Subject: Console drawer for our server racks

Hello,

Our technicians still wheel a trolley with a monitor and keyboard to each rack. We want a pull-out console that lives in the rack: screen, full keyboard with number pad and pointing device, in one height unit. We expect to order 3,000 a year and can pay 320 euros each, rails included.

The racks are standard 19-inch: 450 mm between the posts, holes 465.1 mm apart, M5 screws. Front and rear posts stand 700 to 1,000 mm apart. The unit may reach 550 mm behind the front posts and 50 mm ahead of them, or the door won't shut. One person fits it, so 12 kg at most with rails.

The screen should measure at least 16 inches. It must open to 95 degrees or more, stay where it is put, and clear equipment directly above whose handles stick out 25 mm. One hand must free the drawer with no more than 25 N. Locked home, it must resist a 100 N tug; right out, it must stay put while someone types and bear 100 N of leaning hands.

Cables behind our racks are tied to the posts and have no slack. The unit takes a C13 mains cord, 100 to 240 V, and our server cable with its 18-pin shell E D-sub. We also need a 15-pin monitor socket, two USB sockets behind and one in front, two 3.5 mm audio sockets behind, and a 3.5 mm firmware socket reachable with the drawer out. Limit the draw to 20 W. Rooms run from 0 to 40 °C, and we don't want a fan. All metal that can be touched must be earthed.

The maker is a sheet-metal shop that builds rack enclosures. Its presses take dies up to about 300 mm long, and assembly is by hand.

Regards,
Data centre operations

---

**What one height unit leaves**

A rack unit is 44.45 mm high. I use 43 mm and leave the rest as clearance to the neighbours. From the bottom, the keys end at 21 mm, the lid begins at 28 and ends at 43. The lid is therefore 15 mm thick with 7 mm of air over the keyboard deck; the underside of the handle takes 3.3 mm of it.

Width sets the screen. An 18.5-inch module is 430.4 mm wide. One inch more of diagonal adds 22 mm, and 452 mm no longer passes a 450 mm opening. The lid is 438 mm wide and the body 446, or 448.4 over small studs that centre it between the rails.

**Cables that can't move**

If the whole unit slid, the cords behind would have to follow it. They have no slack, so I split the unit. A rear box 72.5 mm deep stays fixed between two side channels and holds inlet, switch, supply, main board and rear sockets. Only the tray and lid travel. Mains stays in the fixed box; 12 V, 5 V, video, USB and an earth lead go forward.

A loose loop of loom could fall into the slides. Two hinged links carry it instead, folded behind the keyboard deck. Fully out, their end pivots are 493 mm apart, so each link must exceed 247 mm; I make them 300. The loom turns the elbow at a radius of 17 mm, over four times its thickest cable.

**How far the drawer comes out**

At its 108 degree stop the lid leans back and its handle lies 116 mm behind the hinge axis. That axis is 329 mm behind the rack face, so 445 mm of travel only brings the handle level with the rack. Clearing 25 mm handles takes 470.

A two-member slide with 180 mm of overlap would need to be 650 mm long, and I have 550. A three-member ball slide 421 mm long gives 480 mm, with 180 mm of overlap at each stage. I buy it with a lock-out rated at 300 N.

**Leaning hands**

Hands at the palm rest push 460 mm ahead of the ears. The rear fixing is 440 mm behind them, so 100 N tries to lift the rear with 100 × 460/440 = 105 N. Ears alone would take this as bending. A bracket on each rack rail therefore holds the rear of the unit down as well as up.

The tray is 1 mm steel. Five beads 4 mm high cross its floor, making the beaded part about 40 times as stiff as flat sheet in that direction. The keyboard and the ribs under the palm rest stand on them.

**A lid that stays put**

A prop would hold only set angles, so I use two bought friction hinges. The lid is estimated at 3.5 kg with its centre 0.18 m from the axis: 3.5 × 9.81 × 0.18 = 6.2 N m. The hinges hold 2 × 5 = 10 N m against closing and resist opening with only 2 × 3, so lifting takes about 12.2/0.35 = 35 N at the handle. Friction ends 3 degrees from shut, so the lid settles on its rubber pads and the bolts meet their windows.

A 3 × 10 mm steel beam behind the handle carries that push to the lid's sides. Folded brackets between bezel and screen spread the hinge moment along the lid.

**One hand, two bolts**

The only fixed metal near the front is the two side channels, so the drawer must lock at both sides. Separate side catches would need two hands. I put one release bar in the middle of the handle, with a crank to a bolt on each side. The bolts also keep the lid shut.

The bar moves 8 mm and each bolt 4. A bolt reaches 3.3 mm past the inner face of its strike and clears it by 0.7 when drawn. Each spring gives 9.5 N when drawn (0.86 N/mm × 11 mm), so the bar needs 2 × 9.5 × 20/40 = 9.5 N plus friction. The two-to-one crank matters when someone pulls the drawer by the bar: the bolts are drawn with twice the pull, which exceeds the friction that the same pull causes.

The bolts are die-cast zinc, bevelled to snap in, against stainless strikes. The cranks are 1.5 mm steel and the bar is acetal, which slides well in the PC-ABS handle.

**Rails for every rack**

Each rail is two nested 1.2 mm channels, joined by two M4 screws in a long slot. They span 670 to 1,050 mm over the posts and still overlap by 150 mm at the longest. Their end flanges are tapped M5, so no cage nuts are needed. Rails are symmetrical about mid-height, so the same pieces serve left and right when turned over. The price decides that.

Held at the rear alone, the rails would sag once the ears are undone, and the one person fitting or removing the unit could drop it and be hurt. Each rail therefore has a front screw of its own, whose 8.5 mm head passes a 10 mm hole in the ear, and a ledge that carries the unit while its ears are loose. The unit's centre of mass is estimated at 0.21 m behind the rack face, so the ledge runs back to 0.29 m. Only 0.7 mm is free below the side channels, too little for 1.2 mm steel, so their lower edges are cut back by 2 mm. The ledge is a separate piece, hooked over the rail and held by one screw, so that rails can still be turned over.

**Tools that 3,000 a year can pay for**

Press tools for the pans would be costly and longer than the shop's 300 mm limit. The tray's beads, at 392 mm, need a shorter tool that forms them in steps. Pans, covers, channels, bezel and rails are punched, folded and powder-coated: 1.0 mm for shells, 1.5 for channels, 1.2 for rails. This asks for one thickness per piece, reliefs at the bends, and collars or clinch nuts for most threads. Small pieces made in numbers, such as cranks, strikes and hood brackets, fit small blanking dies. Links and panel brackets are laser-cut.

The keyboard deck and handle have wells, bosses and curved fronts that sheet would need many pieces to copy, so they are moulded in flame-retardant PC-ABS with draft. Screen, keyboard, touchpad, slides, hinges, 30 W supply, inlet and switch are bought.

**Earth and heat**

Paint insulates, so earth points are masked. The inlet's earth has its own stud in the rear pan; leads from a second stud bond rear cover and tray, and another runs on from the tray to the lid. Toothed washers bond the channels, but in the rack the left one's only washer shares its screw with the coated rail bracket. That side needs a second earth screw like the right's, which has still to be drawn. Since the inlet and supply sit at opposite ends of the box, the live and neutral cores cross under the main board in an insulating sleeve tied to the floor. The steel shells have to shed 13.8 W, or 15.1 with USB devices in use.

**Order of assembly**

Weld, coat and press in the fasteners first. Build the deck, the lid without its back, and the rear box. Screw slides, deck, hinges and hood brackets to the tray, add the hinge cover, hang the lid and close its back. Join tray and box by the cable arm, screw on the channels, and fit the rear cover. Assemble the rails, then check earth bond, picture, keys, sockets and latch.

**Check against the brief**

- Rack fit: met; 43 mm high, 448.4 mm wide behind the ears, holes 465.1 mm apart.
- Post spacing: met, 670 to 1,050 mm for 700 to 1,000.
- Reach: met; about 470 mm behind the front posts, at the rail brackets, and 37.5 ahead, with 550 and 50 allowed.
- Mass: met, 10.5 kg of 12 with rails.
- Screen, keyboard and pointing device: met; 18.5 inches for 16, number pad, touchpad.
- Opening: met, 108 degrees for 95, with the handle 35 mm ahead of the rack for 25.
- Staying where put: met by calculation for new hinges, except in the last 3 degrees. Hinges that start 20 % weak and wear by another 20 % hold only 6.4 N m against 6.2, so this needs a life test, and stronger hinges if the lid proves heavier. The buyer hasn't yet agreed to the 3 degrees.
- Release force: 9.5 N plus friction; to be tested.
- 100 N tug: to be tested.
- Staying out while typing: met by the 300 N lock.
- 100 N of leaning hands: to be tested. The moving parts weigh less than 8.8 kg, so with 10.2 kg of leaning the slides carry under 19 kg against a 25 kg rating, but the load sits at the front edge. Spread evenly, 25 kg makes 245 × 0.26 = 64 N m about the ears; the hands alone make 46. Drawer and lid must fit within the other 18, or the slides need a higher rating.
- Cables without slack: met, the rear sockets don't move.
- Sockets and mains range: met. The firmware socket is in the right hinge hood.
- Power: met by calculation only without USB devices, 13.8 W of 20. If supply and 5 V converter together pass on 76 %, three that take 2.5 W each would make 13.8 + 7.5/0.76 = 23.7 W, so the main board needs one current limiter for all three sockets, set to 0.8 A, which isn't in the model yet. Its 4 W cost 5.3 W at the inlet, which makes 19.1 W. That is too close to rest on an assumed 76 %: efficiency and the limiter's tolerance must be settled first. Two devices at 2.5 W each won't run at once, so the buyer must be asked.
- 0 to 40 °C without a fan: to be tested.
- Earthing: to be tested on every shell; hinge cover and lid back rely on their screws, and the left channel still lacks its second earth screw.
- Price: not costed. Folded sheet, shared rails and bought modules serve it, but parts and labour must be summed against 320 euros before release.

A trade-off and a hazard remain. Removing the unit means pulling cords and undoing bracket screws at the rear. Once it is drawn out about 180 mm, its centre of mass passes the front of the ledges, and from there the person must hold it. Both stay open: the buyer must say whether rear access will do, and the rails need an upper guide against tipping. The display scaler's pin assignments must be confirmed from its data sheet before that board is released.

design.py (build123d, millimetres) builds the pieces and their assembly, and ends with product, the parts list, where each made piece names the folder of its shop programs. Its other words: bodies: what moves as one, the first standing still; joins: how the copies of a body hold; joints: a tree, each at 0 in the pose drawn; stops: copies that meet at the end of a range; loops: pins that close a linkage; followers: pushed along until they touch; springs: their two ends; cables: drawn only; order: each copy with the way it comes from, and how far; show: about six seconds of the product at work; stands: false if it is held, hung or bolted down; mounted: what a wall, door or bench holds; along: threaded on before the wire is fixed; beside: lies by the product; limbs: a latch, tab or flap that bends as part of its piece; carries: the load of its use; yearly: how many are made in a year; spec: the ratings, loads, sizes and flows of such a product; tools: tool points with their payload. Part 1 of 3:

FILE: design.py
"""1U sliding LCD console drawer. Pieces of the lid are drawn shut and turned up about the hinge line."""
import math

from build123d import *


CUT = Mode.SUBTRACT
SHEET, HEAVY = 1.0, 1.5  # steel gauges, each bent at an inside radius of one thickness
WALL, DRAFT = 2.0, 1.0  # mouldings
BOSS, PILOT = 6.0, 2.4  # bosses for thread-forming screws
SUNK_HEAD, SUNK_HOLE, STANDOFF, CLINCH_M4 = 5.0, 3.6, 4.2, 5.4  # M3 countersinks; holes for clinch standoffs and nuts
PCB, FILM, FOAM_T, PAD_T, STRIKE_T = 1.6, 0.25, 2, 2, 0.8
BRIDGE, TOOTHED_T, LUG_T = (18, 4, 3), 0.6, 0.8  # lances for cable ties, toothed washers and ring terminals

# Frame
HEIGHT, SIDE, EAR, DEPTH = 43, 223, 240.5, 440
INSIDE = SIDE - HEAVY
RACK_X, RACK_PITCH = 465.1 / 2, 15.875  # rack 19, 1U
STUDS = [(104.5, 14.5), (246.5, 13), (327, 13), (361.5, 13), (383, 13)]  # middles of the pairs
STUD_PITCH, STUD_HOLE, STUD_SHANK, STUD_HEAD = 9, 2.8, 2.88, (5.5, 1.2)  # the heads centre the unit between its rails, 448.4 over all
KEEP_Y, KEEP_Z, STRIKE_W = (8.5, 19.5), (30, 39.5), 5.5  # the window that takes a bolt, and the plate before it
GUIDE_Y, GUIDE_Z, GUIDE_T, PEG_PITCH = 44, 29.5, 2, 15
SLIDE_Y, SLIDE_Z, SLIDE_H, STROKE = (10, 431), 13, 20, 240
FRAME_SCREWS, TRAY_SCREWS = (40, 165, 292, 420.5), (30, 185)

# Rack rails, drawn where they lie in the shallowest rack; they draw out from 670 to 1050
RAIL_T, RAIL_X, RAIL_H, RAIL_W, RAIL_PLAY = 1.2, 224.6, 39, 10, 0.3
FRONT_RAIL, REAR_RAIL, RAIL_TRAVEL, RAIL_SCREWS = (3.5, 640), (110, 670), 380, (515, 615)  # from the back of the front post
REST_X, REST_Y, REST_Z, REST_SCREW = (219, 237.5), (26, 290), (0.5, 42.2), (231, 40)  # the ledge that carries the unit while its ears are loose
RECESS = (22, 2)  # the side channels are cut back over the ledge, from here to their rear end

# Rear box
BOX_X, BOX_FRONT, BOX_REAR, BOX_TOP = 205, 366, DEPTH - HEAVY, HEIGHT - SHEET
COVER_SCREWS, LIP_SCREW = [(215, 376), (215, 432)], (81, 433)
TAB_X, TAB_Z, EARTH_Z = 211.5, HEIGHT / 2, 8
INLET, ROCKER, RETAINER_HOLES = (132, 28), (99, 28.5), [(112, 36.5), (152, 19)]
USB_X, VGA_X, SERVER_X, AUDIO_X = (73, 50), 18.5, -40.5, (-7.5, -66.5)
USB_UP, DSUB_UP, AUDIO_UP, JACK_PITCH, DSUB_PITCH = 3.5, 6.3, 7, 25, 2.29  # axes over the board; D-sub shell E
MAIN_X, MAIN_Y, MAIN_Z = (-80, 86), (384, 436.5), 24
MAIN_HOLES = [(-75, 389), (81, 389), (-75, 416), (61, 414)]
AUDIO_Y, AUDIO_PINS = 435.7, [(-0.9, -1.2), (1.1, -3.6), (1.1, -9.1)]  # the jack's face, and its pins from there
SUPPLY, SUPPLY_PITCH, LOW_STANDOFF = (-155, 402), (69.9, 44.5), 7
SUPPLY_HOLES = [(SUPPLY[0] + i * SUPPLY_PITCH[0] / 2, SUPPLY[1] + j * SUPPLY_PITCH[1] / 2) for i in (-1, 1) for j in (-1, 1)]
GROMMET, GROMMET_HOLE = (-92, 25), 18  # the looms' plugs pass this hole
MAINS_Y, MAINS_TIES, SLEEVE_X, SLEEVE_D = 402, (-95, 0, 95), 106, 6.6
EARTH_STUDS, COVER_STUD, TRAY_STUD, LID_STUD = [(175, 405), (175, 380)], (185, 392), (-188, 341), (-125, 295)

# Tray and cable arm
TRAY_X, TRAY_Y, TRAY_Z, LEDGE_X, LEDGE_Z = 206, (7.5, 364), 1.5, 216, 26
FLOOR = TRAY_Z + SHEET
PAD = (212, 19)
BEAD_X, BEAD_Y, BEAD_W, BEAD_H = 192, (20, 54, 96, 141, 186), 12, 4  # beads across the floor carry palm rests and keyboard
TRAY_TIE, NOTCH_X = (-145, 352), -165
ARM_X, ARM_Y, LINK, LINK_W = -118, (343, 356), 300, 12
LINK_EDGE, TIES, TIE_Z, LOOP = LINK_W / 2 + 2.5, (60, 155, 250), 6.5, 17  # the looms bend at four diameters or more
UPSTAND = (20, TIES[-1] + 5)  # the flange that the looms lie along, to just short of the hood bracket
COLLAR, COLLAR_D, JOURNAL, SHANK, PEEN = 3.3, 9, 5, 4, 5.2  # pivot posts
CLIP_Z, CLIP_GROOVE, RAW_SHANK = COLLAR + HEAVY + 0.2, (4, 0.75), (3.94, 1.25)
POST_TOP = CLIP_Z + 2
ARM_Z = FLOOR + COLLAR
ARM_LEAN = math.degrees(math.asin((ARM_Y[1] - ARM_Y[0]) / 2 / LINK))
ARM_SWING = math.degrees(math.asin(((ARM_Y[1] - ARM_Y[0]) / 2 + STROKE) / LINK)) - ARM_LEAN
ELBOW = (ARM_X + LINK * math.cos(math.radians(ARM_LEAN)), sum(ARM_Y) / 2)
ARM_SCREWS = [(ARM_X - 6, 16), (ARM_X + 6, 16)]

# Deck
DECK_X, DECK_REAR, DECK_Z, DECK_WALL = 204, 318, 21, 2.4
NOSE_SIDE, NOSE_CORNER, NOSE_STEP, NOSE_MIDDLE = -9.5, (173, -26.5), -30, -27
WELL_X, WELL_Y, WELL_Z = 172, (80.5, 200), 18
PANEL_X, PANEL_Y, PANEL_Z, PANEL_LAP, RIM_Z = 174.5, (211, 282.5), 19, 2.5, 8.5
BARB_Z = RIM_Z - 0.2
OVERLAY, OVERLAY_Y = (342, 44.5), 247
LAMPS, RESET_X, LAMP_Y = (102.5, 116.5, 130.5), 145.5, 234.5
TOUCH, TOUCH_Y, TOUCH_PAD, TOUCH_PAD_Y, TOUCH_Z = (81, 76), 32.5, (72, 55), 39, 19.5
CLICK_X, CLICK_Y, CLICK_GAP = 18, -2.5, 0.3  # the switches under the two buttons
FLEX_Y, FLEX_Z = (10.5, 28), 20.3  # each button hangs on its side of the surround, which is free and relieved here
GRIP, GRIP_RIBS = (186, 219), 13
FRONT_USB_X, POWER_LAMP_X, POWER_LAMP_UP = 122.5, 152.5, 2.3
FRONT_X, FRONT_Y, FRONT_TOP = (-30, 162), (-24, 12), 6.8
FRONT_HOLES = [(0, 3), (108, -16), (141, -16)]
CONTROL_X, CONTROL_Y, CONTROL_TOP = (55, 165), (218, 274), 10.7
CONTROL_HOLES = [(x, y) for x in (60, 160) for y in (223, 269)]
DECK_SCREWS = [(s * x, y) for s in (1, -1) for x, y in ((190, 37), (65, 37), (190, 300), (80, 300))]
DECK_RIBS = (-150, -105, 105, 150)
KEY_SCREWS, KEY_PLATE = [(-120, 75), (120, 75), (-120, 205.5), (0, 205.5), (120, 205.5)], (FLOOR + BEAD_H, 9.5)
KEY, KEY_ROW, KEY_Z, KEY_LEFT, KEY_TOP, KEY_STROKE = 18.7, 19, 17, -170.5, 185.5, 2.6
SWITCH_H, SWITCH_TRAVEL = 5, 0.25

# Hinges
PIVOT_Y, PIVOT_Z, OPEN, OPEN_MOST = 329, 35.5, 105, 108  # at its stop the handle stays 35 ahead of the rack
HOOD_X, HOOD_FOOT, HOOD_LEAN, NOTCH_Y = (105.5, 206), (312.5, 26.3), 15, 343
HOOD_TOP = HOOD_FOOT[0] + (HEIGHT - HOOD_FOOT[1]) * math.tan(math.radians(HOOD_LEAN))
HOOD_SCREW, CORNER_SCREW, FIRMWARE_X, FIRMWARE_DOWN = (139.5, 339.5), (210.5, 357), 140.5, 8.5
HINGE_SCREWS, HINGE_FOOT, HINGE_SHAFT = (325, 355), 3, 8  # these screws go on through the tray into the slide
BRACKET_Y, FOOT_Y, FOOT_PITCH = 332, 325, 9

# Lid
LID_X, SEAM, LID_REAR, LID_Z, TONGUE_X, TONGUE_REAR = 219, 7, 311, 28, 102.5, 336
LID_IN, BEZEL_X = LID_Z + SHEET, LID_X - SHEET - 0.2  # the back slips over the coated bezel
WINDOW, SCREEN_Y = (412, 232), 152
MODULE, MODULE_Z = (430.4, 254.6), (30.5, 40)  # 18.5-inch panel outline
PANEL_SCREWS = (SCREEN_Y - 90, SCREEN_Y + 90)  # the panel's own side threads
SIDE_SCREWS, SIDE_SCREW_Z, TONGUE_SCREW = (102, 202), 35, 318
LEAF_X, LEAF_SCREWS = 208, (285.5, 304.5)  # the second screw lies under the lid's back
SEAT_Y = SCREEN_Y - MODULE[1] / 2 - 0.5, SCREEN_Y + MODULE[1] / 2 + 0.5  # the LCD lies between the beam and the hinge leaves
BEAM, BEAM_X, FLANGE_END = (3, 10), BEZEL_X - SHEET, LID_REAR - 2.5
BACK_SCREWS = [(164, 305), (58.5, 330.5)]
LABEL, LABEL_Y, BUTTON_Y, BUTTON = (135, 20.5), 305.75, 307, 9
MENU_X, POWER_X, MODE_X = (-50.5, -30, -9.5, 11), 37, 54.5
DISPLAY_X, DISPLAY_Y = (-92, 92), (282, 325)
DISPLAY_HOLES = [(-63, 312), (63, 312), (-20, 299), (20, 299)]

# Handle and latch
HANDLE_Z, CROWN_FALL, WING_FALL = 26.7, 5, 8  # its top falls toward the front by these angles
WING = [(LID_X, SEAM), (LID_X, 2), (171.5, -23), (110, -29)]
CROWN, CROWN_TIP = [(156, SEAM), (105.5, -32.3)], -36
POCKET, POCKET_TIP = [(104, SEAM), (78, -18.5)], -24.5
HANDLE_SCREWS = [(177, -10), (48.5, -27)]
CRANK, BAR_ARM, BOLT_ARM, PIN, RELEASE = (155, -6), 40, 20, 3.5, 8  # two to one, so that a pull on the bar outdoes the friction that it causes
THROW = RELEASE * BOLT_ARM / BAR_ARM
BOLT_Y, BOLT_TIP, BOLT_Z = CRANK[1] + BOLT_ARM, 224, (29.1, 32.1, 38.6)
SPRING_X, SPRING_D, SPRING_WIRE, SPRING_Z = (114, 134), 7, 0.7, 35.7
RIB_X, RIB_Y, BAR_TOP, SHELF_X = 105, (-13.5, -4), 31.1, (106, 215)


# ---------------------------------------------------------------- features

def about(middle, size):
    return middle - size / 2, middle + size / 2


def mirrored(points):
    """A half outline with its mirror image in x."""
    return [*points, *[(-x, y) for x, y in reversed(points)]]


def oblong(us, vs):
    return [(us[0], vs[0]), (us[1], vs[0]), (us[1], vs[1]), (us[0], vs[1])]


def outline(points, radius=0, corners=None):
    """A polygon, rounded at all its corners or at those listed."""
    with BuildSketch() as shape:
        with BuildLine():
            Polyline(*points, close=True)
        make_face()
        if radius:
            fillet([shape.vertices().sort_by_distance((*p, 0))[0] for p in corners or points], radius)
    return shape.face()


def inset(face, by):
    return Face(face.outer_wire().offset_2d(-by, Kind.INTERSECTION)) if by else face


def slab(plane, span, shape, mode=Mode.ADD, taper=0):
    """Extrudes an outline in XY, XZ or YZ from one coordinate of the third axis to another, narrowing by the taper."""
    axis, length = Vector(*map(abs, plane.z_dir)), span[1] - span[0]
    face = outline(shape) if isinstance(shape, list) else shape
    if taper:
        ends = face, inset(face, abs(length) * math.tan(math.radians(taper)))
        loft([Pos(axis * w) * (plane * end) for w, end in zip(span, ends)], ruled=True, mode=mode)
    else:
        extrude(Pos(axis * span[0]) * (plane * face), length, axis, mode=mode)


def block(xs, ys, zs, mode=Mode.ADD, radius=0, taper=0):
    slab(Plane.XY, zs, outline(oblong(xs, ys), radius), mode, taper)


def on(x, y, z, normal=(0, 0, 1)):
    """A place on a face, with z pointing out of it."""
    return Location(Plane((x, y, z), x_dir=(0, 1, 0) if normal[0] else (1, 0, 0), z_dir=normal))


def rod(places, d, span, mode=Mode.ADD, taper=0):
    """A pin or hole at each place, between two heights; d holds at the first."""
    ends = d / 2, d / 2 - abs(span[1] - span[0]) * math.tan(math.radians(taper))
    with Locations(*places), Locations((0, 0, sum(span) / 2)):
        if taper:
            Cone(*ends[::1 if span[1] > span[0] else -1], abs(span[1] - span[0]), mode=mode)
        else:
            Cylinder(d / 2, abs(span[1] - span[0]), mode=mode)


def pierce(places, d, t=SHEET):
    rod(places, d, (0, -t), CUT)


def countersink(places, t=SHEET, head=SUNK_HEAD, hole=SUNK_HOLE):
    with Locations(*places):
        CounterSinkHole(hole / 2, head / 2, t, 90)


def tapped_collar(places, thread=3, t=HEAVY, high=1.3):
    """A metric thread in a collar drawn out of the sheet."""
    rod(places, thread + t, (-t, -t - high))
    pierce(places, thread, t + high)


def bridge(points, z):
    """Lances a strap for a cable tie out of a floor whose top lies at z."""
    l, w, h = BRIDGE
    for x, y in points:
        for drop, mode in ((0, Mode.ADD), (SHEET, CUT)):
            slab(Plane.XZ, about(y, w), [(x + u, z + v - drop) for u, v in mirrored([(l / 2, 0), (l / 2 - h, h)])], mode)


def flange(plane, span, points, t=SHEET):
    """Bends a flange from the sheet, with a relief at each end. The points run along the outside of the first bend."""
    line = [Vector(p) for p in points]
    ways = [(b - a).normalized() for a, b in zip(line, line[1:])]
    hand = math.copysign(1, ways[0].cross(ways[1]).Z)
    sides = [Vector(-w.Y, w.X) * hand for w in ways]
    line[0] = line[1] - ways[0] * 2.5 * t
    mitres = [sides[0], *[(a + b) / (1 + a.dot(b)) for a, b in zip(sides, sides[1:])], sides[-1]]
    other = [p + m * t for p, m in zip(line, mitres)]
    with BuildSketch() as section:
        add(outline(line + other[::-1]))
        for k in range(1, len(line) - 1):
            outer, inner = (line[k], other[k])[::1 if ways[k - 1].cross(ways[k]).Z * hand > 0 else -1]
            fillet(section.vertices().sort_by_distance(inner)[0], t)
            fillet(section.vertices().sort_by_distance(outer)[0], 2 * t)
    reach = ways[0] * 4 * t
    slab(plane, (span[0] - 1.5 * t, span[1] + 1.5 * t), [line[0], line[0] + reach, other[0] + reach, other[0]], CUT)
    slab(plane, span, section.face())


UP, DOWN, RIGHT, LEFT, FRONT, REAR = (0, 0, 1), (0, 0, -1), (1, 0, 0), (-1, 0, 0), (0, -1, 0), (0, 1, 0)
ORIGIN = [Location()]
RAISED = Pos(0, PIVOT_Y, PIVOT_Z) * Rot(-OPEN, 0, 0) * Pos(0, -PIVOT_Y, -PIVOT_Z)
FIRMWARE = Pos(FIRMWARE_X, HOOD_TOP, HEIGHT) * Rot(90 - HOOD_LEAN, 0, 0) * Pos(0, -FIRMWARE_DOWN)
HOOKS = [Pos(x, PANEL_Y[1] - PANEL_LAP) for x in (-69, 69)] + [Pos(s * (PANEL_X - PANEL_LAP), 254) * Rot(0, 0, -90 * s) for s in (1, -1)]


def level(points, z, normal=UP):
    return [on(x, y, z, normal) for x, y in points]


def sideways(points, x, normal=RIGHT):
    return [on(x, y, z, normal) for y, z in points]


def rearward(points, y=BOX_REAR, normal=REAR):
    return [on(x, y, z, normal) for x, z in points]


def both_sides(places):
    flip = lambda v: (-round(v.X, 6), round(v.Y, 6), round(v.Z, 6))
    return [*places, *[on(*flip(p.position), flip(Plane(p).z_dir)) for p in places]]


def other_hand(piece):
    return piece.mirror(Plane.YZ)


# Rows of fasteners on the right-hand side, shared by the holes and the screws
stud_row = sideways([(y, z + k * STUD_PITCH / 2) for y, z in STUDS for k in (1, -1)], SIDE)
frame_row = sideways([(y, SLIDE_Z) for y in FRAME_SCREWS], SIDE)
tray_row = sideways([(y, SLIDE_Z) for y in TRAY_SCREWS], TRAY_X - SHEET, LEFT)
cover_row = level([*COVER_SCREWS, LIP_SCREW], HEIGHT)
hood_row = level([HOOD_SCREW, CORNER_SCREW], HEIGHT)
foot_row = level([(x, FOOT_Y) for x in about(HOOD_SCREW[0], FOOT_PITCH)], TRAY_Z, DOWN)
hinge_row = sideways([(y, SLIDE_Z) for y in HINGE_SCREWS], TRAY_X - SHEET - HINGE_FOOT, LEFT)
back_row = level(BACK_SCREWS, HEIGHT)
side_row = sideways([(y, SIDE_SCREW_Z) for y in SIDE_SCREWS], LID_X)
panel_row = sideways([(y, SIDE_SCREW_Z) for y in PANEL_SCREWS], BEZEL_X)
leaf_row = [on(x, y, SIDE_SCREW_Z, RIGHT) for x, y in zip((LID_X, BEZEL_X), LEAF_SCREWS)]
tongue_row = sideways([(TONGUE_SCREW, PIVOT_Z)], TONGUE_X)
handle_row = level(HANDLE_SCREWS, HANDLE_Z - WALL, DOWN)
guide_row = sideways([(GUIDE_Y, GUIDE_Z)], INSIDE - GUIDE_T, LEFT)
dsub_row = [(x, MAIN_Z + PCB + DSUB_UP) for x in (VGA_X, SERVER_X)]
jack_row = rearward([(x + k * JACK_PITCH / 2, z) for x, z in dsub_row for k in (1, -1)])
button_row = [(x, BUTTON_Y) for x in (*MENU_X, POWER_X)]
click_row = [(CLICK_X, CLICK_Y), (-CLICK_X, CLICK_Y)]
tab_row = [(TAB_X, TAB_Z), (-TAB_X, TAB_Z), (TAB_X, EARTH_Z)]
mains_row = [(x, MAINS_Y) for x in MAINS_TIES]
rail_row = [(y, HEIGHT / 2) for y in RAIL_SCREWS]


# ---------------------------------------------------------------- frame

def make_right_channel():
    with BuildPart() as channel:
        slab(Plane.YZ, (INSIDE, SIDE), [(0, 0), (DEPTH, 0), (DEPTH, 29), (437, 29), (437, 41.5), (31, 41.5), (31, HEIGHT), (0, HEIGHT)])
        flange(Plane.XY, (0, HEIGHT), [(INSIDE, DEPTH), (INSIDE, 0), (EAR, 0)], HEAVY)
        fillet(channel.edges().filter_by(Axis.Y).group_by(Axis.X)[-1], 2)
        flange(Plane.XY, (0, 27.5), [(SIDE, 0), (SIDE, DEPTH), (BOX_X, DEPTH)], HEAVY)
        flange(Plane.XZ, (321, 437), [(SIDE, 0), (SIDE, BOX_TOP), (210.5, BOX_TOP)], HEAVY)
        block((BOX_X, LEDGE_X), (320, BOX_FRONT), (BOX_TOP - HEAVY, BOX_TOP), CUT)
        block((BOX_X, SIDE), (RECESS[0], DEPTH), (0, RECESS[1]), CUT)
        with BuildSketch(Plane.XZ):
            with Locations((RACK_X, HEIGHT / 2)):
                Circle(5)  # passes the head of the rail's own screw
                with GridLocations(0, 2 * RACK_PITCH, 1, 2):
                    SlotOverall(10, 7)
        extrude(amount=-HEAVY, mode=CUT)
        block((INSIDE, SIDE), KEEP_Y, KEEP_Z, CUT)
        countersink(frame_row, HEAVY)
        pierce(stud_row, STUD_HOLE, HEAVY)
        pierce(sideways([(GUIDE_Y + k * PEG_PITCH / 2, GUIDE_Z) for k in (1, -1)], SIDE), 2, HEAVY)
        pierce(sideways([(GUIDE_Y, GUIDE_Z)], SIDE), 3, HEAVY)  # tapped M3
        tapped_collar(level(COVER_SCREWS, BOX_TOP))
        pierce(rearward([(TAB_X, TAB_Z), (TAB_X, EARTH_Z)], DEPTH), 4.5, HEAVY)
    return channel.part


def make_left_channel():
    return other_hand(make_right_channel())


def make_rail_stud():
    with BuildPart() as stud:
        rod(ORIGIN, STUD_HEAD[0], (0, STUD_HEAD[1]))
        fillet(stud.edges().sort_by(Axis.Z)[-1], 1)
        rod(ORIGIN, STUD_SHANK, (0, -HEAVY))  # knurled
    return stud.part


def make_strike():
    with BuildPart() as strike:
        block(about(0, STRIKE_W), (-7.5, 7.5), (0, STRIKE_T), radius=0.5)
    return strike.part


def make_lid_guide():
    with BuildPart() as guide:
        slab(Plane.YZ, (-12, 12), [(-4.5, 0), (7, 0), (7, 0.9), (4, GUIDE_T), (-4.5, GUIDE_T)])
        slab(Plane.XZ, (-4.5, 7), mirrored([(12, 0), (12, 0.5), (5, GUIDE_T)]), Mode.INTERSECT)  # ramps lead the shut lid in
        rod([Pos(k * PEG_PITCH / 2, 0) for k in (1, -1)], 1.9, (0, -1.3))
        countersink([Pos(0, 0, GUIDE_T)], GUIDE_T, hole=3.2)
    return guide.part


def dsub_outline(grow=0.0):
    return outline(mirrored([(8.6 + grow, 4 + grow), (7.2 + grow, -4 - grow)]), 2 + grow)

def make_rear_pan():
    floor_x, floor_y = (2.5 - BOX_X, BOX_X - 2.5), (BOX_FRONT + 2.5, BOX_REAR - 2.5)
    rear_wall, board_top = (BOX_REAR - SHEET, BOX_REAR), MAIN_Z + PCB
    with BuildPart() as pan:
        block((0, floor_x[1]), floor_y, (0, SHEET))
        flange(Plane.XZ, floor_y, [(0, 0), (BOX_X, 0), (BOX_X, BOX_TOP)])
        flange(Plane.YZ, (0, floor_x[1]), [(BOX_REAR, 0), (BOX_FRONT, 0), (BOX_FRONT, BOX_TOP)])
        flange(Plane.YZ, (0, floor_x[1]), [(0, 0), (BOX_REAR, 0), (BOX_REAR, BOX_TOP)])
        block((floor_x[1], 220), rear_wall, (2.2, BOX_TOP))  # wings behind the slides
        flange(Plane.YZ, about(LIP_SCREW[0], 12), [(BOX_REAR, 0), (BOX_REAR, BOX_TOP), (LIP_SCREW[1] - 5, BOX_TOP)])
        pierce(level([LIP_SCREW], BOX_TOP), STANDOFF)
        mirror(about=Plane.YZ)
        pierce(rearward(tab_row), CLINCH_M4)
        pierce(rearward(ARM_SCREWS, BOX_FRONT, FRONT), STANDOFF)
        block(about(INLET[0], 27.5), rear_wall, about(INLET[1], 20), CUT)  # IEC C14
        block(about(ROCKER[0], 13), rear_wall, about(ROCKER[1], 19.2), CUT)
        for x in USB_X:
            block(about(x, 15.5), rear_wall, about(board_top + USB_UP, 8), CUT)  # USB type A
        for x, z in dsub_row:
            slab(Plane.XZ, rear_wall, Pos(x, z) * dsub_outline(0.5), CUT)
        pierce(jack_row, 3.7)
        pierce(rearward([(x, board_top + AUDIO_UP) for x in AUDIO_X]), 7)
        pierce(rearward(RETAINER_HOLES), 2.5)
        pierce(rearward([GROMMET], BOX_FRONT, FRONT), GROMMET_HOLE)
        pierce(level(MAIN_HOLES + SUPPLY_HOLES, SHEET), STANDOFF)
        pierce(level(EARTH_STUDS, SHEET), 4)
        bridge(mains_row, SHEET)
    return pan.part

def make_rear_cover():
    with BuildPart() as cover:
        block((-SIDE, SIDE), (BOX_FRONT - SHEET, BOX_REAR), (BOX_TOP, HEIGHT))
        flange(Plane.YZ, (-BOX_X, BOX_X), [(BOX_REAR, HEIGHT), (BOX_FRONT - SHEET, HEIGHT), (BOX_FRONT - SHEET, 36)])
        countersink(both_sides(cover_row))
    return cover.part


# ---------------------------------------------------------------- rack rails

def trough(x, ys, high, wide):
    """A channel section about the middle of the unit, with its back at x and its flanges outward."""
    low, top = about(HEIGHT / 2, high)
    block((x, x + RAIL_T), ys, (low + 2.5 * RAIL_T, top - 2.5 * RAIL_T))
    for z, other in ((low, top), (top, low)):
        flange(Plane.XZ, ys, [(x, other), (x, z), (x + wide, z)], RAIL_T)


def rail(x, end, tip, high):
    """A channel with a flange at one end, threaded for the rack's M5 screws, which clamp it to the inside of a post."""
    way = math.copysign(1, tip - end)
    with BuildPart() as member:
        trough(x, (end + 20 * way, tip), high, RAIL_W)
        block((x, x + RAIL_T), (end, end + 20 * way), about(HEIGHT / 2, high - 5 * RAIL_T))
        block((x, x + RAIL_T), (end, end + 12 * way), (0, HEIGHT))
        flange(Plane.XY, (0, HEIGHT), [(x, tip), (x, end), (EAR, end)], RAIL_T)
        tapped_collar([on(RACK_X, end, HEIGHT / 2 + k * RACK_PITCH, (0, -way, 0)) for k in (-1, 0, 1)], 5, RAIL_T)  # rack 19, 1U
    return member.part


def make_front_rail():
    with BuildPart() as member:
        add(rail(RAIL_X, *FRONT_RAIL, RAIL_H))
        pierce(sideways(rail_row, RAIL_X, LEFT), CLINCH_M4, RAIL_T)
        low, top = about(HEIGHT / 2, RAIL_H)
        tapped_collar(level([REST_SCREW], low, DOWN) + level([REST_SCREW], top), t=RAIL_T)  # for the ledge, whichever way up the rail lies
    return member.part


def make_rear_rail():
    x = RAIL_X + RAIL_T
    with BuildPart() as member:
        add(rail(x, *REAR_RAIL[::-1], RAIL_H - 2 * (RAIL_T + RAIL_PLAY)))
        block((x, x + RAIL_T), (RAIL_SCREWS[0] - RAIL_TRAVEL - 3, RAIL_SCREWS[1] + 3), about(HEIGHT / 2, 4.5), CUT)
    return member.part


def make_rail_bracket():
    """Rides on the front rail and goes under the unit's tab screw: it carries the rear, and holds it down when the drawer is out."""
    x, high = RAIL_X - RAIL_T, RAIL_H + 2 * (RAIL_T + RAIL_PLAY)
    with BuildPart() as bracket:
        trough(x, (DEPTH + 8, DEPTH + 30), high, RAIL_W + RAIL_T)
        block((x, RAIL_X), (DEPTH, DEPTH + 8), about(TAB_Z, 17))
        flange(Plane.XY, about(TAB_Z, 17), [(RAIL_X, DEPTH + 30), (RAIL_X, DEPTH), (BOX_X, DEPTH)], RAIL_T)
        pierce(rearward([(TAB_X, TAB_Z)], DEPTH, FRONT), 5.5, RAIL_T)
    return bracket.part


def make_rail_ledge():
    """Hooks over the front rail from outside and reaches in under the side channel; turned end for end, it serves the other side."""
    (tip, x), (low, top) = REST_X, REST_Z
    with BuildPart() as ledge:
        block((x - RAIL_T, x), REST_Y, (low + 2.5 * RAIL_T, top - 2.5 * RAIL_T))
        flange(Plane.XZ, REST_Y, [(x, top), (x, low), (tip, low)], RAIL_T)
        flange(Plane.XZ, REST_Y, [(x, low), (x, top), (226, top)], RAIL_T)
        countersink(level([REST_SCREW, (REST_SCREW[0], sum(REST_Y) - REST_SCREW[1])], top), RAIL_T)
    return ledge.part


# ---------------------------------------------------------------- cable arm

def make_arm_bracket():
    with BuildPart() as bracket:
        block(about(ARM_X, 24), (ARM_Y[1] - 6, BOX_FRONT), (ARM_Z, ARM_Z + SHEET))
        flange(Plane.YZ, about(ARM_X, 24), [(0, ARM_Z), (BOX_FRONT, ARM_Z), (BOX_FRONT, 21)])
        countersink(rearward(ARM_SCREWS, BOX_FRONT - SHEET, FRONT))
        countersink(level([(ARM_X, ARM_Y[1])], ARM_Z, DOWN), head=PEEN, hole=SHANK)
    return bracket.part


def link(side):
    """An angle section with an eye at each end and holes for the loom's ties."""
    edge = side * LINK_EDGE
    with BuildPart() as arm:
        with BuildSketch():
            with Locations((LINK / 2, 0)):
                SlotCenterToCenter(LINK, LINK_W)
        extrude(amount=SHEET)
        flange(Plane.YZ, UPSTAND, [(0, 0), (edge, 0), (edge, 10)])
        pierce([on(x, edge, TIE_Z, (0, side, 0)) for x in TIES], 3.5)
    return arm.part


def make_front_link():
    with BuildPart() as arm:
        add(link(-1))
        pierce(level([(0, 0)], SHEET), JOURNAL + 0.3)
        countersink(level([(LINK, 0)], 0, DOWN), head=PEEN, hole=SHANK)
    return arm.part


def make_rear_link():
    with BuildPart() as arm:
        add(link(1))
        pierce(level([(LINK, 0)], SHEET), JOURNAL + 0.3)
        with BuildSketch():
            SlotCenterToCenter(2, JOURNAL + 0.3)  # the folded arm would swing out 23 times any error in length
        extrude(amount=SHEET, mode=CUT)
    return arm.part


def make_pivot_post(peened=True):
    """Its shank is peened flush into a countersink."""
    with BuildPart() as post:
        rod(ORIGIN, COLLAR_D, (0, COLLAR))
        rod(ORIGIN, JOURNAL, (COLLAR, POST_TOP))
        with Locations((0, 0, CLIP_Z)):
            add(make_sleeve(JOURNAL, *CLIP_GROOVE), mode=CUT)  # DIN 6799
        if peened:
            rod(ORIGIN, SHANK, (0, -SHEET))
            rod(ORIGIN, PEEN, (-SHEET, (PEEN - SHANK) / 2 - SHEET), taper=45)
        else:
            rod(ORIGIN, RAW_SHANK[0], (0, -RAW_SHANK[1]))
    return post.part


# ---------------------------------------------------------------- tray

def make_tray_pan():
    with BuildPart() as pan:
        slab(Plane.XY, (TRAY_Z, FLOOR), [(0, -26), (170, -26), (TRAY_X - 2.5, -8.5), (TRAY_X - 2.5, TRAY_Y[1]), (0, TRAY_Y[1])])
        flange(Plane.XZ, (TRAY_Y[0] + 2.5, TRAY_Y[1]), [(0, TRAY_Z), (TRAY_X, TRAY_Z), (TRAY_X, LEDGE_Z - SHEET), (LEDGE_X, LEDGE_Z - SHEET)])
        flange(Plane.YZ, (TRAY_X + 1, LEDGE_X), [(TRAY_Y[1], LEDGE_Z), (TRAY_Y[0], LEDGE_Z), (TRAY_Y[0], FLOOR)])
        block((211.5, LEDGE_X), (TRAY_Y[0], TRAY_Y[0] + SHEET), (FLOOR, 7), CUT)
        countersink(tray_row + foot_row)
        pierce([Pos(HINGE_FOOT, 0) * place for place in hinge_row], 3.2)
        pierce(level([CORNER_SCREW], LEDGE_Z), STANDOFF)
        mirror(about=Plane.YZ)
        countersink(level(DECK_SCREWS, TRAY_Z, DOWN))
        countersink(level([(ARM_X, ARM_Y[0])], TRAY_Z, DOWN), head=PEEN, hole=SHANK)
        pierce(level([TRAY_STUD], FLOOR), 4)
        bridge([TRAY_TIE], FLOOR)
        for y in BEAD_Y:
            for z, mode in ((FLOOR, Mode.ADD), (TRAY_Z, CUT)):
                block(about(0, 2 * (BEAD_X + BEAD_H)), about(y, BEAD_W + 2 * BEAD_H), (z, z + BEAD_H), mode, BEAD_H + 2, 45)
    return pan.part


def make_lid_pad():
    with BuildPart() as pad:
        with BuildSketch():
            SlotOverall(11, 6.5, rotation=90)
        extrude(amount=PAD_T)
    return pad.part


def nose(z, w, bevel=0.0):
    """The deck's plan at a height: two wings and, between slanted steps, a set-back middle."""
    rise = max(z - FLOOR, 0)
    w += rise * math.tan(math.radians(DRAFT))
    back, lean = w + bevel, 0.4 * min(rise, 15) + w
    step, sweep = 105.5 + lean, lean * (NOSE_CORNER[1] - NOSE_STEP) / (NOSE_CORNER[0] - 107)
    corner = (NOSE_CORNER[0] - 0.3 * back, NOSE_CORNER[1] + back)
    points = mirrored([(DECK_X - w, DECK_REAR - w), (DECK_X - w, NOSE_SIDE + 0.6 * w + 1.1 * bevel), corner,
                       (step + 1.5, NOSE_STEP + back + sweep), (step, NOSE_MIDDLE + back)])
    return Pos(0, 0, z) * outline(points, 25 - back, [corner, (-corner[0], corner[1])])


def deck_form(w):
    """The deck's outer shape, or the room that lies w inside it."""
    top = DECK_Z - w
    with BuildPart() as well:
        loft([Pos(0, 0, top) * outline(oblong((-179.5, 179.5), (61, 202.5))), Pos(0, 0, WELL_Z - w) * outline(oblong((-WELL_X, WELL_X), WELL_Y))], ruled=True)
        slab(Plane.XY, (DECK_Z, WELL_Z - 3), mirrored([(54.5 - w, 57), (42.5 - w, 77.5 - w)]), CUT, -30)  # the touchpad's peninsula
    with BuildPart() as form:
        loft([nose(FLOOR - bool(w), w), nose(17.5 - w / 2, w), nose(top, w, 3.5 - w / 2)], ruled=True)
        add(well.part, mode=CUT)
        if w:
            block((-PANEL_X - w, PANEL_X + w), (PANEL_Y[0] - w, PANEL_Y[1] + w), (PANEL_Z - WALL - w, top), CUT, taper=-DRAFT)
            block(about(0, TOUCH[0] + 2 * w), about(TOUCH_Y, TOUCH[1] + 2 * w), (WELL_Z - w, top), CUT, 10 + w)
    return form.part


def nose_openings(front):
    """The openings for the USB socket and the power lamp, from inside the wall forward."""
    with BuildPart() as openings:
        slab(Plane.XZ, (-25, front), outline(oblong(about(FRONT_USB_X, 16), about(FRONT_TOP + USB_UP, 8)), 0.5), taper=-DRAFT)
        rod([on(POWER_LAMP_X, 0, FRONT_TOP + POWER_LAMP_UP, REAR)], 3.6, (-24, front), taper=-DRAFT)
    return openings.part


def loom_notch(rear):
    with BuildPart() as notch:
        slab(Plane.XZ, (DECK_REAR - 4, rear), [(NOTCH_X + x, z) for x, z in mirrored([(9, FLOOR), (8, 14)])])
    return notch.part


def make_deck():
    bosses = [(DECK_SCREWS, FLOOR, 18), (KEY_SCREWS, KEY_PLATE[1], 17.1), (FRONT_HOLES, FRONT_TOP, 17)]
    mouth_x, mouth_y = (PANEL_LAP - PANEL_X, PANEL_X - PANEL_LAP), (PANEL_Y[0] + PANEL_LAP, PANEL_Y[1] - PANEL_LAP)
    with BuildPart() as room:
        add(deck_form(DECK_WALL))
        for points, foot, _ in bosses:
            rod(level(points, 0), BOSS, (foot, DECK_Z), CUT, -0.6)
        block((mouth_x[0] - WALL, mouth_x[1] + WALL), (mouth_y[0] - WALL, mouth_y[1] + WALL), (RIM_Z, PANEL_Z), CUT, taper=-DRAFT)  # rim for the panel's hooks
        for x in DECK_RIBS:
            block(about(x, 1.15), (BEAD_Y[0] - 2, BEAD_Y[1] + 3), (FLOOR + BEAD_H, DECK_Z), CUT, taper=-0.6)  # they stand on the tray's beads
    with BuildPart() as deck:
        add(deck_form(0))
        add(room.part, mode=CUT)
        for points, foot, end in bosses:
            rod(level(points, 0), PILOT + 0.1, (foot, end), CUT, 0.6)
        block((-WELL_X, WELL_X), WELL_Y, (WELL_Z - DECK_WALL, WELL_Z), CUT)
        seat = oblong((-PANEL_X, PANEL_X), PANEL_Y)
        loft([Pos(0, 0, DECK_Z) * outline(oblong((-179, 179), (208.5, 285.5))), Pos(0, 0, PANEL_Z) * outline(seat)], ruled=True, mode=CUT)
        slab(Plane.XY, (PANEL_Z - WALL, PANEL_Z), seat, CUT)
        block(mouth_x, mouth_y, (RIM_Z, PANEL_Z - WALL), CUT, taper=-0.6)
        seat = outline(oblong(about(0, TOUCH[0] + 0.6), about(TOUCH_Y, TOUCH[1] + 0.6)), 10.3)
        slab(Plane.XY, (TOUCH_Z, DECK_Z), seat, CUT)
        slab(Plane.XY, (WELL_Z, TOUCH_Z), seat.split(Plane.XZ.offset(-FLEX_Y[1])), CUT)  # room for the buttons' stroke
        block(about(0, TOUCH_PAD[0] + 0.6), about(TOUCH_PAD_Y, TOUCH_PAD[1] + 0.6), (WELL_Z, TOUCH_Z), CUT, 3)
        block((-10, 10), about(TOUCH_PAD_Y, 12), (WELL_Z - DECK_WALL, WELL_Z), CUT, 2)  # for the touchpad's cable
        pierce(level(click_row, WELL_Z), 5, DECK_WALL)
        for s in (1, -1):
            rest = [(s * 49, 52.5), (s * 49, -12.5), (s * 160, -12.5), (s * 180, -9.5), (s * 180, 52.5)]
            slab(Plane.XY, (DECK_Z - 0.3, DECK_Z), outline(rest, 9, rest[3:4]), CUT)  # textured palm rest
        with BuildSketch(Plane.XY.offset(DECK_Z)):  # ribbed grips
            with Locations((GRIP[0], GRIP[1]), (-GRIP[0], GRIP[1])):
                RectangleRounded(12, 39.5, 2.5)
                with GridLocations(0, 2.9, 1, GRIP_RIBS):
                    Rectangle(9.6, 1.8, mode=CUT)
        extrude(amount=-0.5, mode=CUT)
        add([nose_openings(NOSE_STEP - 1), loom_notch(DECK_REAR)], mode=CUT)
    return deck.part


def make_indicator_panel():
    under = PANEL_Z - WALL
    with BuildPart() as hook:
        slab(Plane.YZ, (-3, 3), [(-0.2, under), (-0.1, BARB_Z), (0.8, BARB_Z), (0.8, BARB_Z - 0.9), (-0.2, BARB_Z - 3), (-1.4, BARB_Z - 3), (-1.6, under)])
    with BuildPart() as panel:
        block((0.3 - PANEL_X, PANEL_X - 0.3), (PANEL_Y[0] + 0.3, PANEL_Y[1] - 0.3), (under, PANEL_Z), radius=1)
        block(about(0, OVERLAY[0] + 0.6), about(OVERLAY_Y, OVERLAY[1] + 0.6), (PANEL_Z - FILM, PANEL_Z), CUT, 2.3)
        with Locations(*HOOKS):
            add(hook.part)
            with Locations((0, 1.8, PANEL_Z)):
                Box(7, 4, 2 * WALL, mode=CUT)  # the notch over each barb
        rod(level(CONTROL_HOLES, 0), BOSS, (CONTROL_TOP, under), taper=-DRAFT)
        rod(level(CONTROL_HOLES, 0), PILOT + 0.1, (CONTROL_TOP, under + 0.6), CUT, 0.6)
        for x in LAMPS:
            block(about(x, 3.5), about(LAMP_Y, 1.8), (under, PANEL_Z), CUT)
        pierce(level([(RESET_X, LAMP_Y)], PANEL_Z), 2.6, WALL)
    return panel.part


def make_light_pipe():
    """Brings the three lamps' light up to their windows."""
    under = PANEL_Z - WALL
    with BuildPart() as pipe:
        block((LAMPS[0] - 4, LAMPS[-1] + 4), about(LAMP_Y, 5), (under - 1.5, under))
        for x in LAMPS:
            for span in ((under, PANEL_Z), (under - 1.5, CONTROL_TOP + 1.8)):
                block(about(x, 3.1), about(LAMP_Y, 1.5), span, taper=DRAFT)
    return pipe.part


def make_overlay():
    with BuildPart() as overlay:
        with BuildSketch():
            with Locations((0, OVERLAY_Y)):
                RectangleRounded(*OVERLAY, 2)
            with Locations(*[(x, LAMP_Y) for x in LAMPS]):
                Rectangle(3.5, 3, mode=CUT)  # a rule die cuts nothing under 3
            with Locations((RESET_X, LAMP_Y)):
                Circle(1.5, mode=CUT)
        extrude(amount=FILM)
    return overlay.part


def make_touchpad_surround():
    top = TOUCH_Z + 1.8
    with BuildPart() as surround:
        block(about(0, TOUCH[0]), about(TOUCH_Y, TOUCH[1]), (TOUCH_Z, top), radius=10)
        block(about(0, TOUCH_PAD[0] - 5), about(TOUCH_PAD_Y, TOUCH_PAD[1] - 4.5), (TOUCH_Z, top), CUT, 3.5)
        chamfer(surround.faces().sort_by(Axis.Z)[-1].edges(), 0.5)
        block((-0.5, 0.5), (-10, FLEX_Y[0]), (TOUCH_Z, top), CUT)  # parts the two buttons
        block(about(0, TOUCH_PAD[0] + 0.6), FLEX_Y, (TOUCH_Z, FLEX_Z), CUT)
        rod(level(click_row, 0), 2.4, (FRONT_TOP + SWITCH_H + CLICK_GAP, TOUCH_Z), taper=-DRAFT)
    return surround.part


def make_hood_bracket():
    xs, rear = about(0, 2 * FOOT_PITCH), BRACKET_Y + HEAVY
    with BuildPart() as bracket:
        block(xs, (BRACKET_Y, rear), (FLOOR + 2.5 * HEAVY, BOX_TOP - 2.5 * HEAVY))
        flange(Plane.YZ, xs, [(rear, HEIGHT), (rear, FLOOR), (FOOT_Y - 5.5, FLOOR)], HEAVY)
        flange(Plane.YZ, xs, [(BRACKET_Y, 0), (BRACKET_Y, BOX_TOP), (HOOD_SCREW[1] + 5.5, BOX_TOP)], HEAVY)
        pierce(rearward([(0, HEIGHT / 2)], rear), 4, HEAVY)  # for the die's pilot
        tapped_collar(level([(x, FOOT_Y) for x in about(0, FOOT_PITCH)], FLOOR, DOWN) + level([(0, HOOD_SCREW[1])], BOX_TOP))
    return bracket.part

def make_hinge_cover():
    with BuildPart() as cover:
        slab(Plane.XY, (BOX_TOP, HEIGHT), [(0, NOTCH_Y), (HOOD_X[0], NOTCH_Y), (HOOD_X[0], HOOD_TOP), (HOOD_X[1], HOOD_TOP), (HOOD_X[1], 346), (215.5, 346),
                                           (215.5, TRAY_Y[1]), (0, TRAY_Y[1])])
        flange(Plane.YZ, HOOD_X, [(TRAY_Y[1], HEIGHT), (HOOD_TOP, HEIGHT), HOOD_FOOT])
        flange(Plane.YZ, (0, 204), [(0, HEIGHT), (TRAY_Y[1], HEIGHT), (TRAY_Y[1], 36)])
        countersink(hood_row)
        mirror(about=Plane.YZ)
        pierce([FIRMWARE], 6.2)
    return cover.part


# ---------------------------------------------------------------- lid

def make_bezel():
    edge = BEZEL_X
    with BuildPart() as bezel:
        slab(Plane.XY, (LID_Z, LID_IN), [(0, -31), (56, -31), (171, -20), (edge - 2, SEAM), (edge, SEAM), (edge, FLANGE_END),
                                         (TONGUE_X, FLANGE_END), (TONGUE_X, TONGUE_REAR), (0, TONGUE_REAR)])  # its front reaches into the handle
        flange(Plane.XZ, (SEAM + 1.5, FLANGE_END), [(0, LID_Z), (edge, LID_Z), (edge, BOX_TOP - SHEET)])
        block((edge - SHEET, edge), (SEAM, BOLT_Y + 6), (BOLT_Z[1] - 0.4, HEIGHT), CUT)  # a lip runs on under the bolt's head and stiffens the corner
        flange(Plane.YZ, (TONGUE_X + 1.5, 206.5), [(0, LID_Z), (LID_REAR, LID_Z), (LID_REAR, BOX_TOP)])
        flange(Plane.YZ, (0, 96), [(0, LID_Z), (TONGUE_REAR, LID_Z), (TONGUE_REAR, BOX_TOP)])
        pierce([Pos(edge - LID_X, 0) * p for p in side_row + leaf_row[:1]] + level(HANDLE_SCREWS, LID_IN), 3.4)
        countersink(panel_row + leaf_row[1:])
        countersink(level([CRANK], LID_Z, DOWN), head=PEEN, hole=SHANK)
        mirror(about=Plane.YZ)
        block(about(0, WINDOW[0]), about(SCREEN_Y, WINDOW[1]), (LID_Z, LID_IN), CUT)
        pierce(level(button_row, LID_IN), BUTTON + 0.6)
        block(about(MODE_X, 5.5), about(BUTTON_Y, 3), (LID_Z, LID_IN), CUT)
        pierce(level(DISPLAY_HOLES, LID_IN), STANDOFF)
    return bezel.part

def make_lid_back():
    with BuildPart() as back:
        slab(Plane.XY, (BOX_TOP, HEIGHT), [(0, SEAM), (LID_X, SEAM), (LID_X, LID_REAR), (TONGUE_X, LID_REAR), (TONGUE_X, TONGUE_REAR), (0, TONGUE_REAR)])
        flange(Plane.XZ, (SEAM, LID_REAR), [(0, HEIGHT), (LID_X, HEIGHT), (LID_X, LID_Z)])
        flange(Plane.XZ, (LID_REAR + 1.5, PIVOT_Y - 4), [(0, HEIGHT), (TONGUE_X, HEIGHT), (TONGUE_X, LID_IN)])
        flange(Plane.YZ, (0, 100), [(LID_REAR, HEIGHT), (SEAM, HEIGHT), (SEAM, LID_IN + 0.3)])  # the back of the handle's pocket
        block((LID_X - SHEET, LID_X), (SEAM, BOLT_Y + 4.8), (LID_Z, BOLT_Z[2] + 0.3), CUT)
        countersink(back_row + side_row + leaf_row[:1] + tongue_row)
        mirror(about=Plane.YZ)
    return back.part


def make_lid_beam():
    """Carries a push on the handle out to the lid's sides."""
    with BuildPart() as beam:
        block((-BEAM_X, BEAM_X), (SEAT_Y[0] - BEAM[0], SEAT_Y[0]), (LID_IN, LID_IN + BEAM[1]))
        chamfer(beam.edges().filter_by(Axis.Y).group_by(Axis.Z)[0], SHEET)  # clears the bezel's bends
    return beam.part


def make_right_panel_bracket():
    """Screwed between bezel and LCD, it takes the back's side screws and shares the hinge's moment."""
    x, ys, top = BEZEL_X - SHEET, (SEAT_Y[0] + 1, FLANGE_END), MODULE_Z[1] + HEAVY
    with BuildPart() as bracket:
        block((x - HEAVY, x), ys, (30.2, top - 2.5 * HEAVY))
        flange(Plane.XZ, ys, [(x, 0), (x, top), (x - 11, top)], HEAVY)
        pierce(sideways([(y, SIDE_SCREW_Z) for y in SIDE_SCREWS], x), 3, HEAVY)  # tapped M3
        pierce(sideways([(y, SIDE_SCREW_Z) for y in PANEL_SCREWS + LEAF_SCREWS], x), 3.2, HEAVY)
    return bracket.part


def make_left_panel_bracket():
    return other_hand(make_right_panel_bracket())


def foam_strip(length):
    """A soft dust seal, which the LCD squeezes by a quarter."""
    with BuildPart() as strip:
        block(about(0, length), about(0, 5), (0, FOAM_T))
    return strip.part


def make_long_foam():
    return foam_strip(MODULE[0] - 4)


def make_short_foam():
    return foam_strip(WINDOW[1])


def make_control_label():
    with BuildPart() as label:
        with BuildSketch():
            with Locations((0, LABEL_Y)):
                RectangleRounded(*LABEL, 2.5)
            with Locations(*button_row):
                Circle(BUTTON / 2 + 0.3, mode=CUT)
            with Locations((MODE_X, BUTTON_Y)):
                Rectangle(5.5, 3, mode=CUT)
        extrude(amount=FILM)
    return label.part


def make_button():
    """A domed cap, pressed onto the stem of its switch, whose top lies at z = 0."""
    with BuildPart() as button:
        rod(ORIGIN, BUTTON, (0.5, 3.6))
        fillet(button.edges().sort_by(Axis.Z)[-1], 1.3)
        rod(ORIGIN, BUTTON + 2, (-0.8, 0.5))  # keeps it behind the bezel
        rod(ORIGIN, 3.45, (-0.8, 0), CUT)
    return button.part


def make_loom_bush():
    """Closes a side of the lid's tongue and leads a cable in on the hinge line; z points into the lid."""
    screw = [Pos(TONGUE_SCREW - PIVOT_Y, 0)]
    with BuildPart() as bush:
        block((-16, 5.5), (-5.5, 5.5), (0, WALL), radius=2)
        rod(ORIGIN, 10.4, (WALL, 4.5), taper=DRAFT)
        rod(screw, BOSS, (WALL, 9), taper=DRAFT)
        rod(ORIGIN, 7.4, (0, 4.5), CUT, -DRAFT)
        block((0, 7), about(0, 3.6), (0, 4.5), CUT, taper=-DRAFT)  # the finished loom snaps in from the side
        rod(screw, PILOT + 0.1, (0, 9), CUT, 0.6)
    return bush.part


# ---------------------------------------------------------------- handle and latch

def bowed(half, tip, past=0):
    """A trapezoid with an arc for its front, whose sides run on past the seam."""
    (x0, y0), (x1, y1) = half
    x0, y0 = x0 + past * (x0 - x1) / (y0 - y1), y0 + past
    with BuildSketch() as plan:
        with BuildLine():
            Polyline((-x1, y1), (-x0, y0), (x0, y0), (x1, y1))
            ThreePointArc((x1, y1), (0, tip), (-x1, y1))
        make_face()
    return plan.face()


def handle_form(w):
    """The handle's outer shape, or the room that lies w inside it and opens into the lid."""
    plans = [(outline(mirrored([(LID_X, SEAM + 6), *WING[1:]])), WING_FALL), (bowed(CROWN, CROWN_TIP, 6), CROWN_FALL)]
    with BuildPart() as form:
        for plan, fall in plans:
            with BuildPart():
                slab(Plane.XY, (HANDLE_Z, HEIGHT + 1), inset(plan, w), taper=DRAFT)
                split(bisect_by=Plane(Pos(0, SEAM, HEIGHT - w) * Rot(fall, 0, 0)), keep=Keep.BOTTOM)
                split(bisect_by=Plane.XZ.offset(-SEAM))
        slab(Plane.XY, (BAR_TOP + 0.2, HEIGHT + 1), inset(bowed(POCKET, POCKET_TIP, 6), -w), CUT, -DRAFT)
    return form.part


def make_handle():
    shelf, foot = BOX_TOP - WALL, LID_IN + 0.3
    with BuildPart() as handle:
        add(handle_form(0))
        add(handle_form(WALL), mode=CUT)
        for s in (1, -1):  # all
            block([s * x for x in SHELF_X], (SEAM - 2, BOLT_Y + 8), (shelf, BOX_TOP))  # under the lid's back
            for x, gap in ((143, 6.4), (196, 7)):  # the bolt's guides, with a lead-in
                block(about(s * x, 1.3), about(BOLT_Y, 12), (foot, shelf), taper=-0.6)
                slab(Plane.YZ, about(s * x, 4), [(BOLT_Y + v, z) for v, z in mirrored([(gap / 2 + 1, foot), (gap / 2, foot + 1), (gap / 2, BOLT_Z[1] + 0.2)])], CUT)
            block((s * 207, s * (SHELF_X[1] - 0.2)), (BOLT_Y + 4.7, SEAT_Y[0] - BEAM[0] - 0.15), (BOLT_Z[1], shelf), taper=-0.6)  # the head bears on this greased pad all the way, and the pad on the beam
            seat = [(-1.5, 1.4), (0, 1.4), (0, 3.9), (22, 3.9), (22, 5.2), (-1.5, 5.2)]
            x, z = SPRING_X[0] - 0.08, BOLT_Z[1] + 0.3
            for k in (1, -1):  # the spring's seat comes down astride the bolt's post, and its walls cage the spring
                slab(Plane.XY, (z, shelf), [(s * (x + u), BOLT_Y + k * v) for u, v in seat], taper=-0.6)
            slab(Plane.XZ, about(BOLT_Y, 7.6), [(s * (x - 0.9), z), (s * (x + 0.3), z), (s * (x + 0.3), z + 2)], CUT)
            block(about(s * RIB_X, 1.5), RIB_Y, (foot, 40.6), taper=-0.6)  # guides and stops the release bar
        rod(both_sides(level(HANDLE_SCREWS, 0)), BOSS, (LID_IN, 39.3), taper=-0.6)
        rod(both_sides(level(HANDLE_SCREWS, 0)), PILOT + 0.1, (LID_IN, 38.4), CUT, 0.6)
    return handle.part


def make_handle_cover():
    with BuildPart() as cover:
        slab(Plane.XY, (HANDLE_Z - WALL, HANDLE_Z), mirrored(WING))
        slab(Plane.XY, (HANDLE_Z - WALL, HANDLE_Z), bowed(CROWN, CROWN_TIP))
        chamfer(cover.faces().sort_by(Axis.Z)[0].edges(), 0.8)
        block(about(0, 2 * LID_X - 5), (SEAM - 1.4, SEAM), (HANDLE_Z, LID_Z))
        rod(both_sides(level(HANDLE_SCREWS, 0)), 7, (HANDLE_Z, LID_Z))
        countersink(both_sides(handle_row), 4, 5.5, 3.3)
    return cover.part


def make_release_bar():
    pin_x = CRANK[0] - BAR_ARM
    with BuildPart() as bar:
        block(about(0, 2 * pin_x + 10), (-15.5, SEAM - 1), (BOLT_Z[0], BAR_TOP), radius=2)
        block((-44, 44), (-14, -11.5), (BAR_TOP, 38), radius=0.8, taper=DRAFT)  # the fingers pull on this
        for y in (-7, -1):
            block((-70, 70), about(y, 1.2), (BAR_TOP, BAR_TOP + 0.6))  # grip ribs
        for s in (1, -1):
            block(about(s * RIB_X, 2.1), (RIB_Y[0] - 0.02, RIB_Y[1] + RELEASE + 0.02), (BOLT_Z[0], BAR_TOP), CUT)
        rod(both_sides(level([(pin_x, CRANK[1])], 0)), PIN, (BAR_TOP, BAR_TOP + 3))
    return bar.part


def make_crank():
    with BuildPart() as crank:
        with BuildSketch():
            for turn, arm in ((Rot(0, 0, 90), BOLT_ARM), (Rot(0, 0, 180), BAR_ARM)):
                with Locations(turn * Pos(arm / 2 + 0.6, 0)):
                    SlotCenterToCenter(arm + 1.2, 9)
                with Locations(turn * Pos(arm + 0.45, 0)):
                    SlotCenterToCenter(1.7, PIN + 0.2, mode=CUT)
            fillet(vertices().sort_by_distance((-4.5, 4.5, 0))[0], 2)
            Circle(JOURNAL / 2 + 0.1, mode=CUT)
        extrude(amount=HEAVY)
    return crank.part


def make_right_bolt():
    low, parting, top = BOLT_Z
    front, rear = about(BOLT_Y, 9)
    head = outline([(206, front), (BOLT_TIP, front), (BOLT_TIP, front + 0.8), (LID_X + 0.7, rear), (206, rear)])  # the strike pushes its bevel in
    with BuildPart() as bolt:
        block((SPRING_X[0] - 2.5, 212), about(BOLT_Y, 6), (low, parting))
        slab(Plane.XY, (parting, top), head, taper=DRAFT)
        block((208.5, 216.5), about(BOLT_Y, 4.4), (top, parting + 1.5), CUT, 1, 2)  # cored
        for x, wide in ((SPRING_X[0] - 1.25, 2.2), (SPRING_X[1] + 1.25, 6)):  # two posts keep the spring loaded until the handle is on
            block(about(x, 2.5), about(BOLT_Y, wide), (parting, SPRING_Z + SPRING_D / 2), taper=0.6)
        rod(level([(CRANK[0], BOLT_Y)], 0), PIN, (parting, parting + 2.2))
    return bolt.part


def make_left_bolt():
    return other_hand(make_right_bolt())


def make_bolt_spring():
    with BuildPart() as spring:
        rod(ORIGIN, SPRING_D, (0, SPRING_X[1] - SPRING_X[0]))
        rod(ORIGIN, SPRING_D - 2 * SPRING_WIRE, (0, SPRING_X[1] - SPRING_X[0]), CUT)
    return spring.part


# ---------------------------------------------------------------- boards

def board(xs, ys, holes, usb=(), pins=(), pin_d=2):
    with BuildPart() as bare:
        block(xs, ys, (0, PCB))
        for points, d in ((holes, 3.2), ([(x + s * 6.55, y) for x, y in usb for s in (1, -1)], 2.3), (pins, pin_d)):  # screws, the legs of shells, thick pins
            if points:
                pierce(level(points, PCB), d, PCB)
    return bare.part
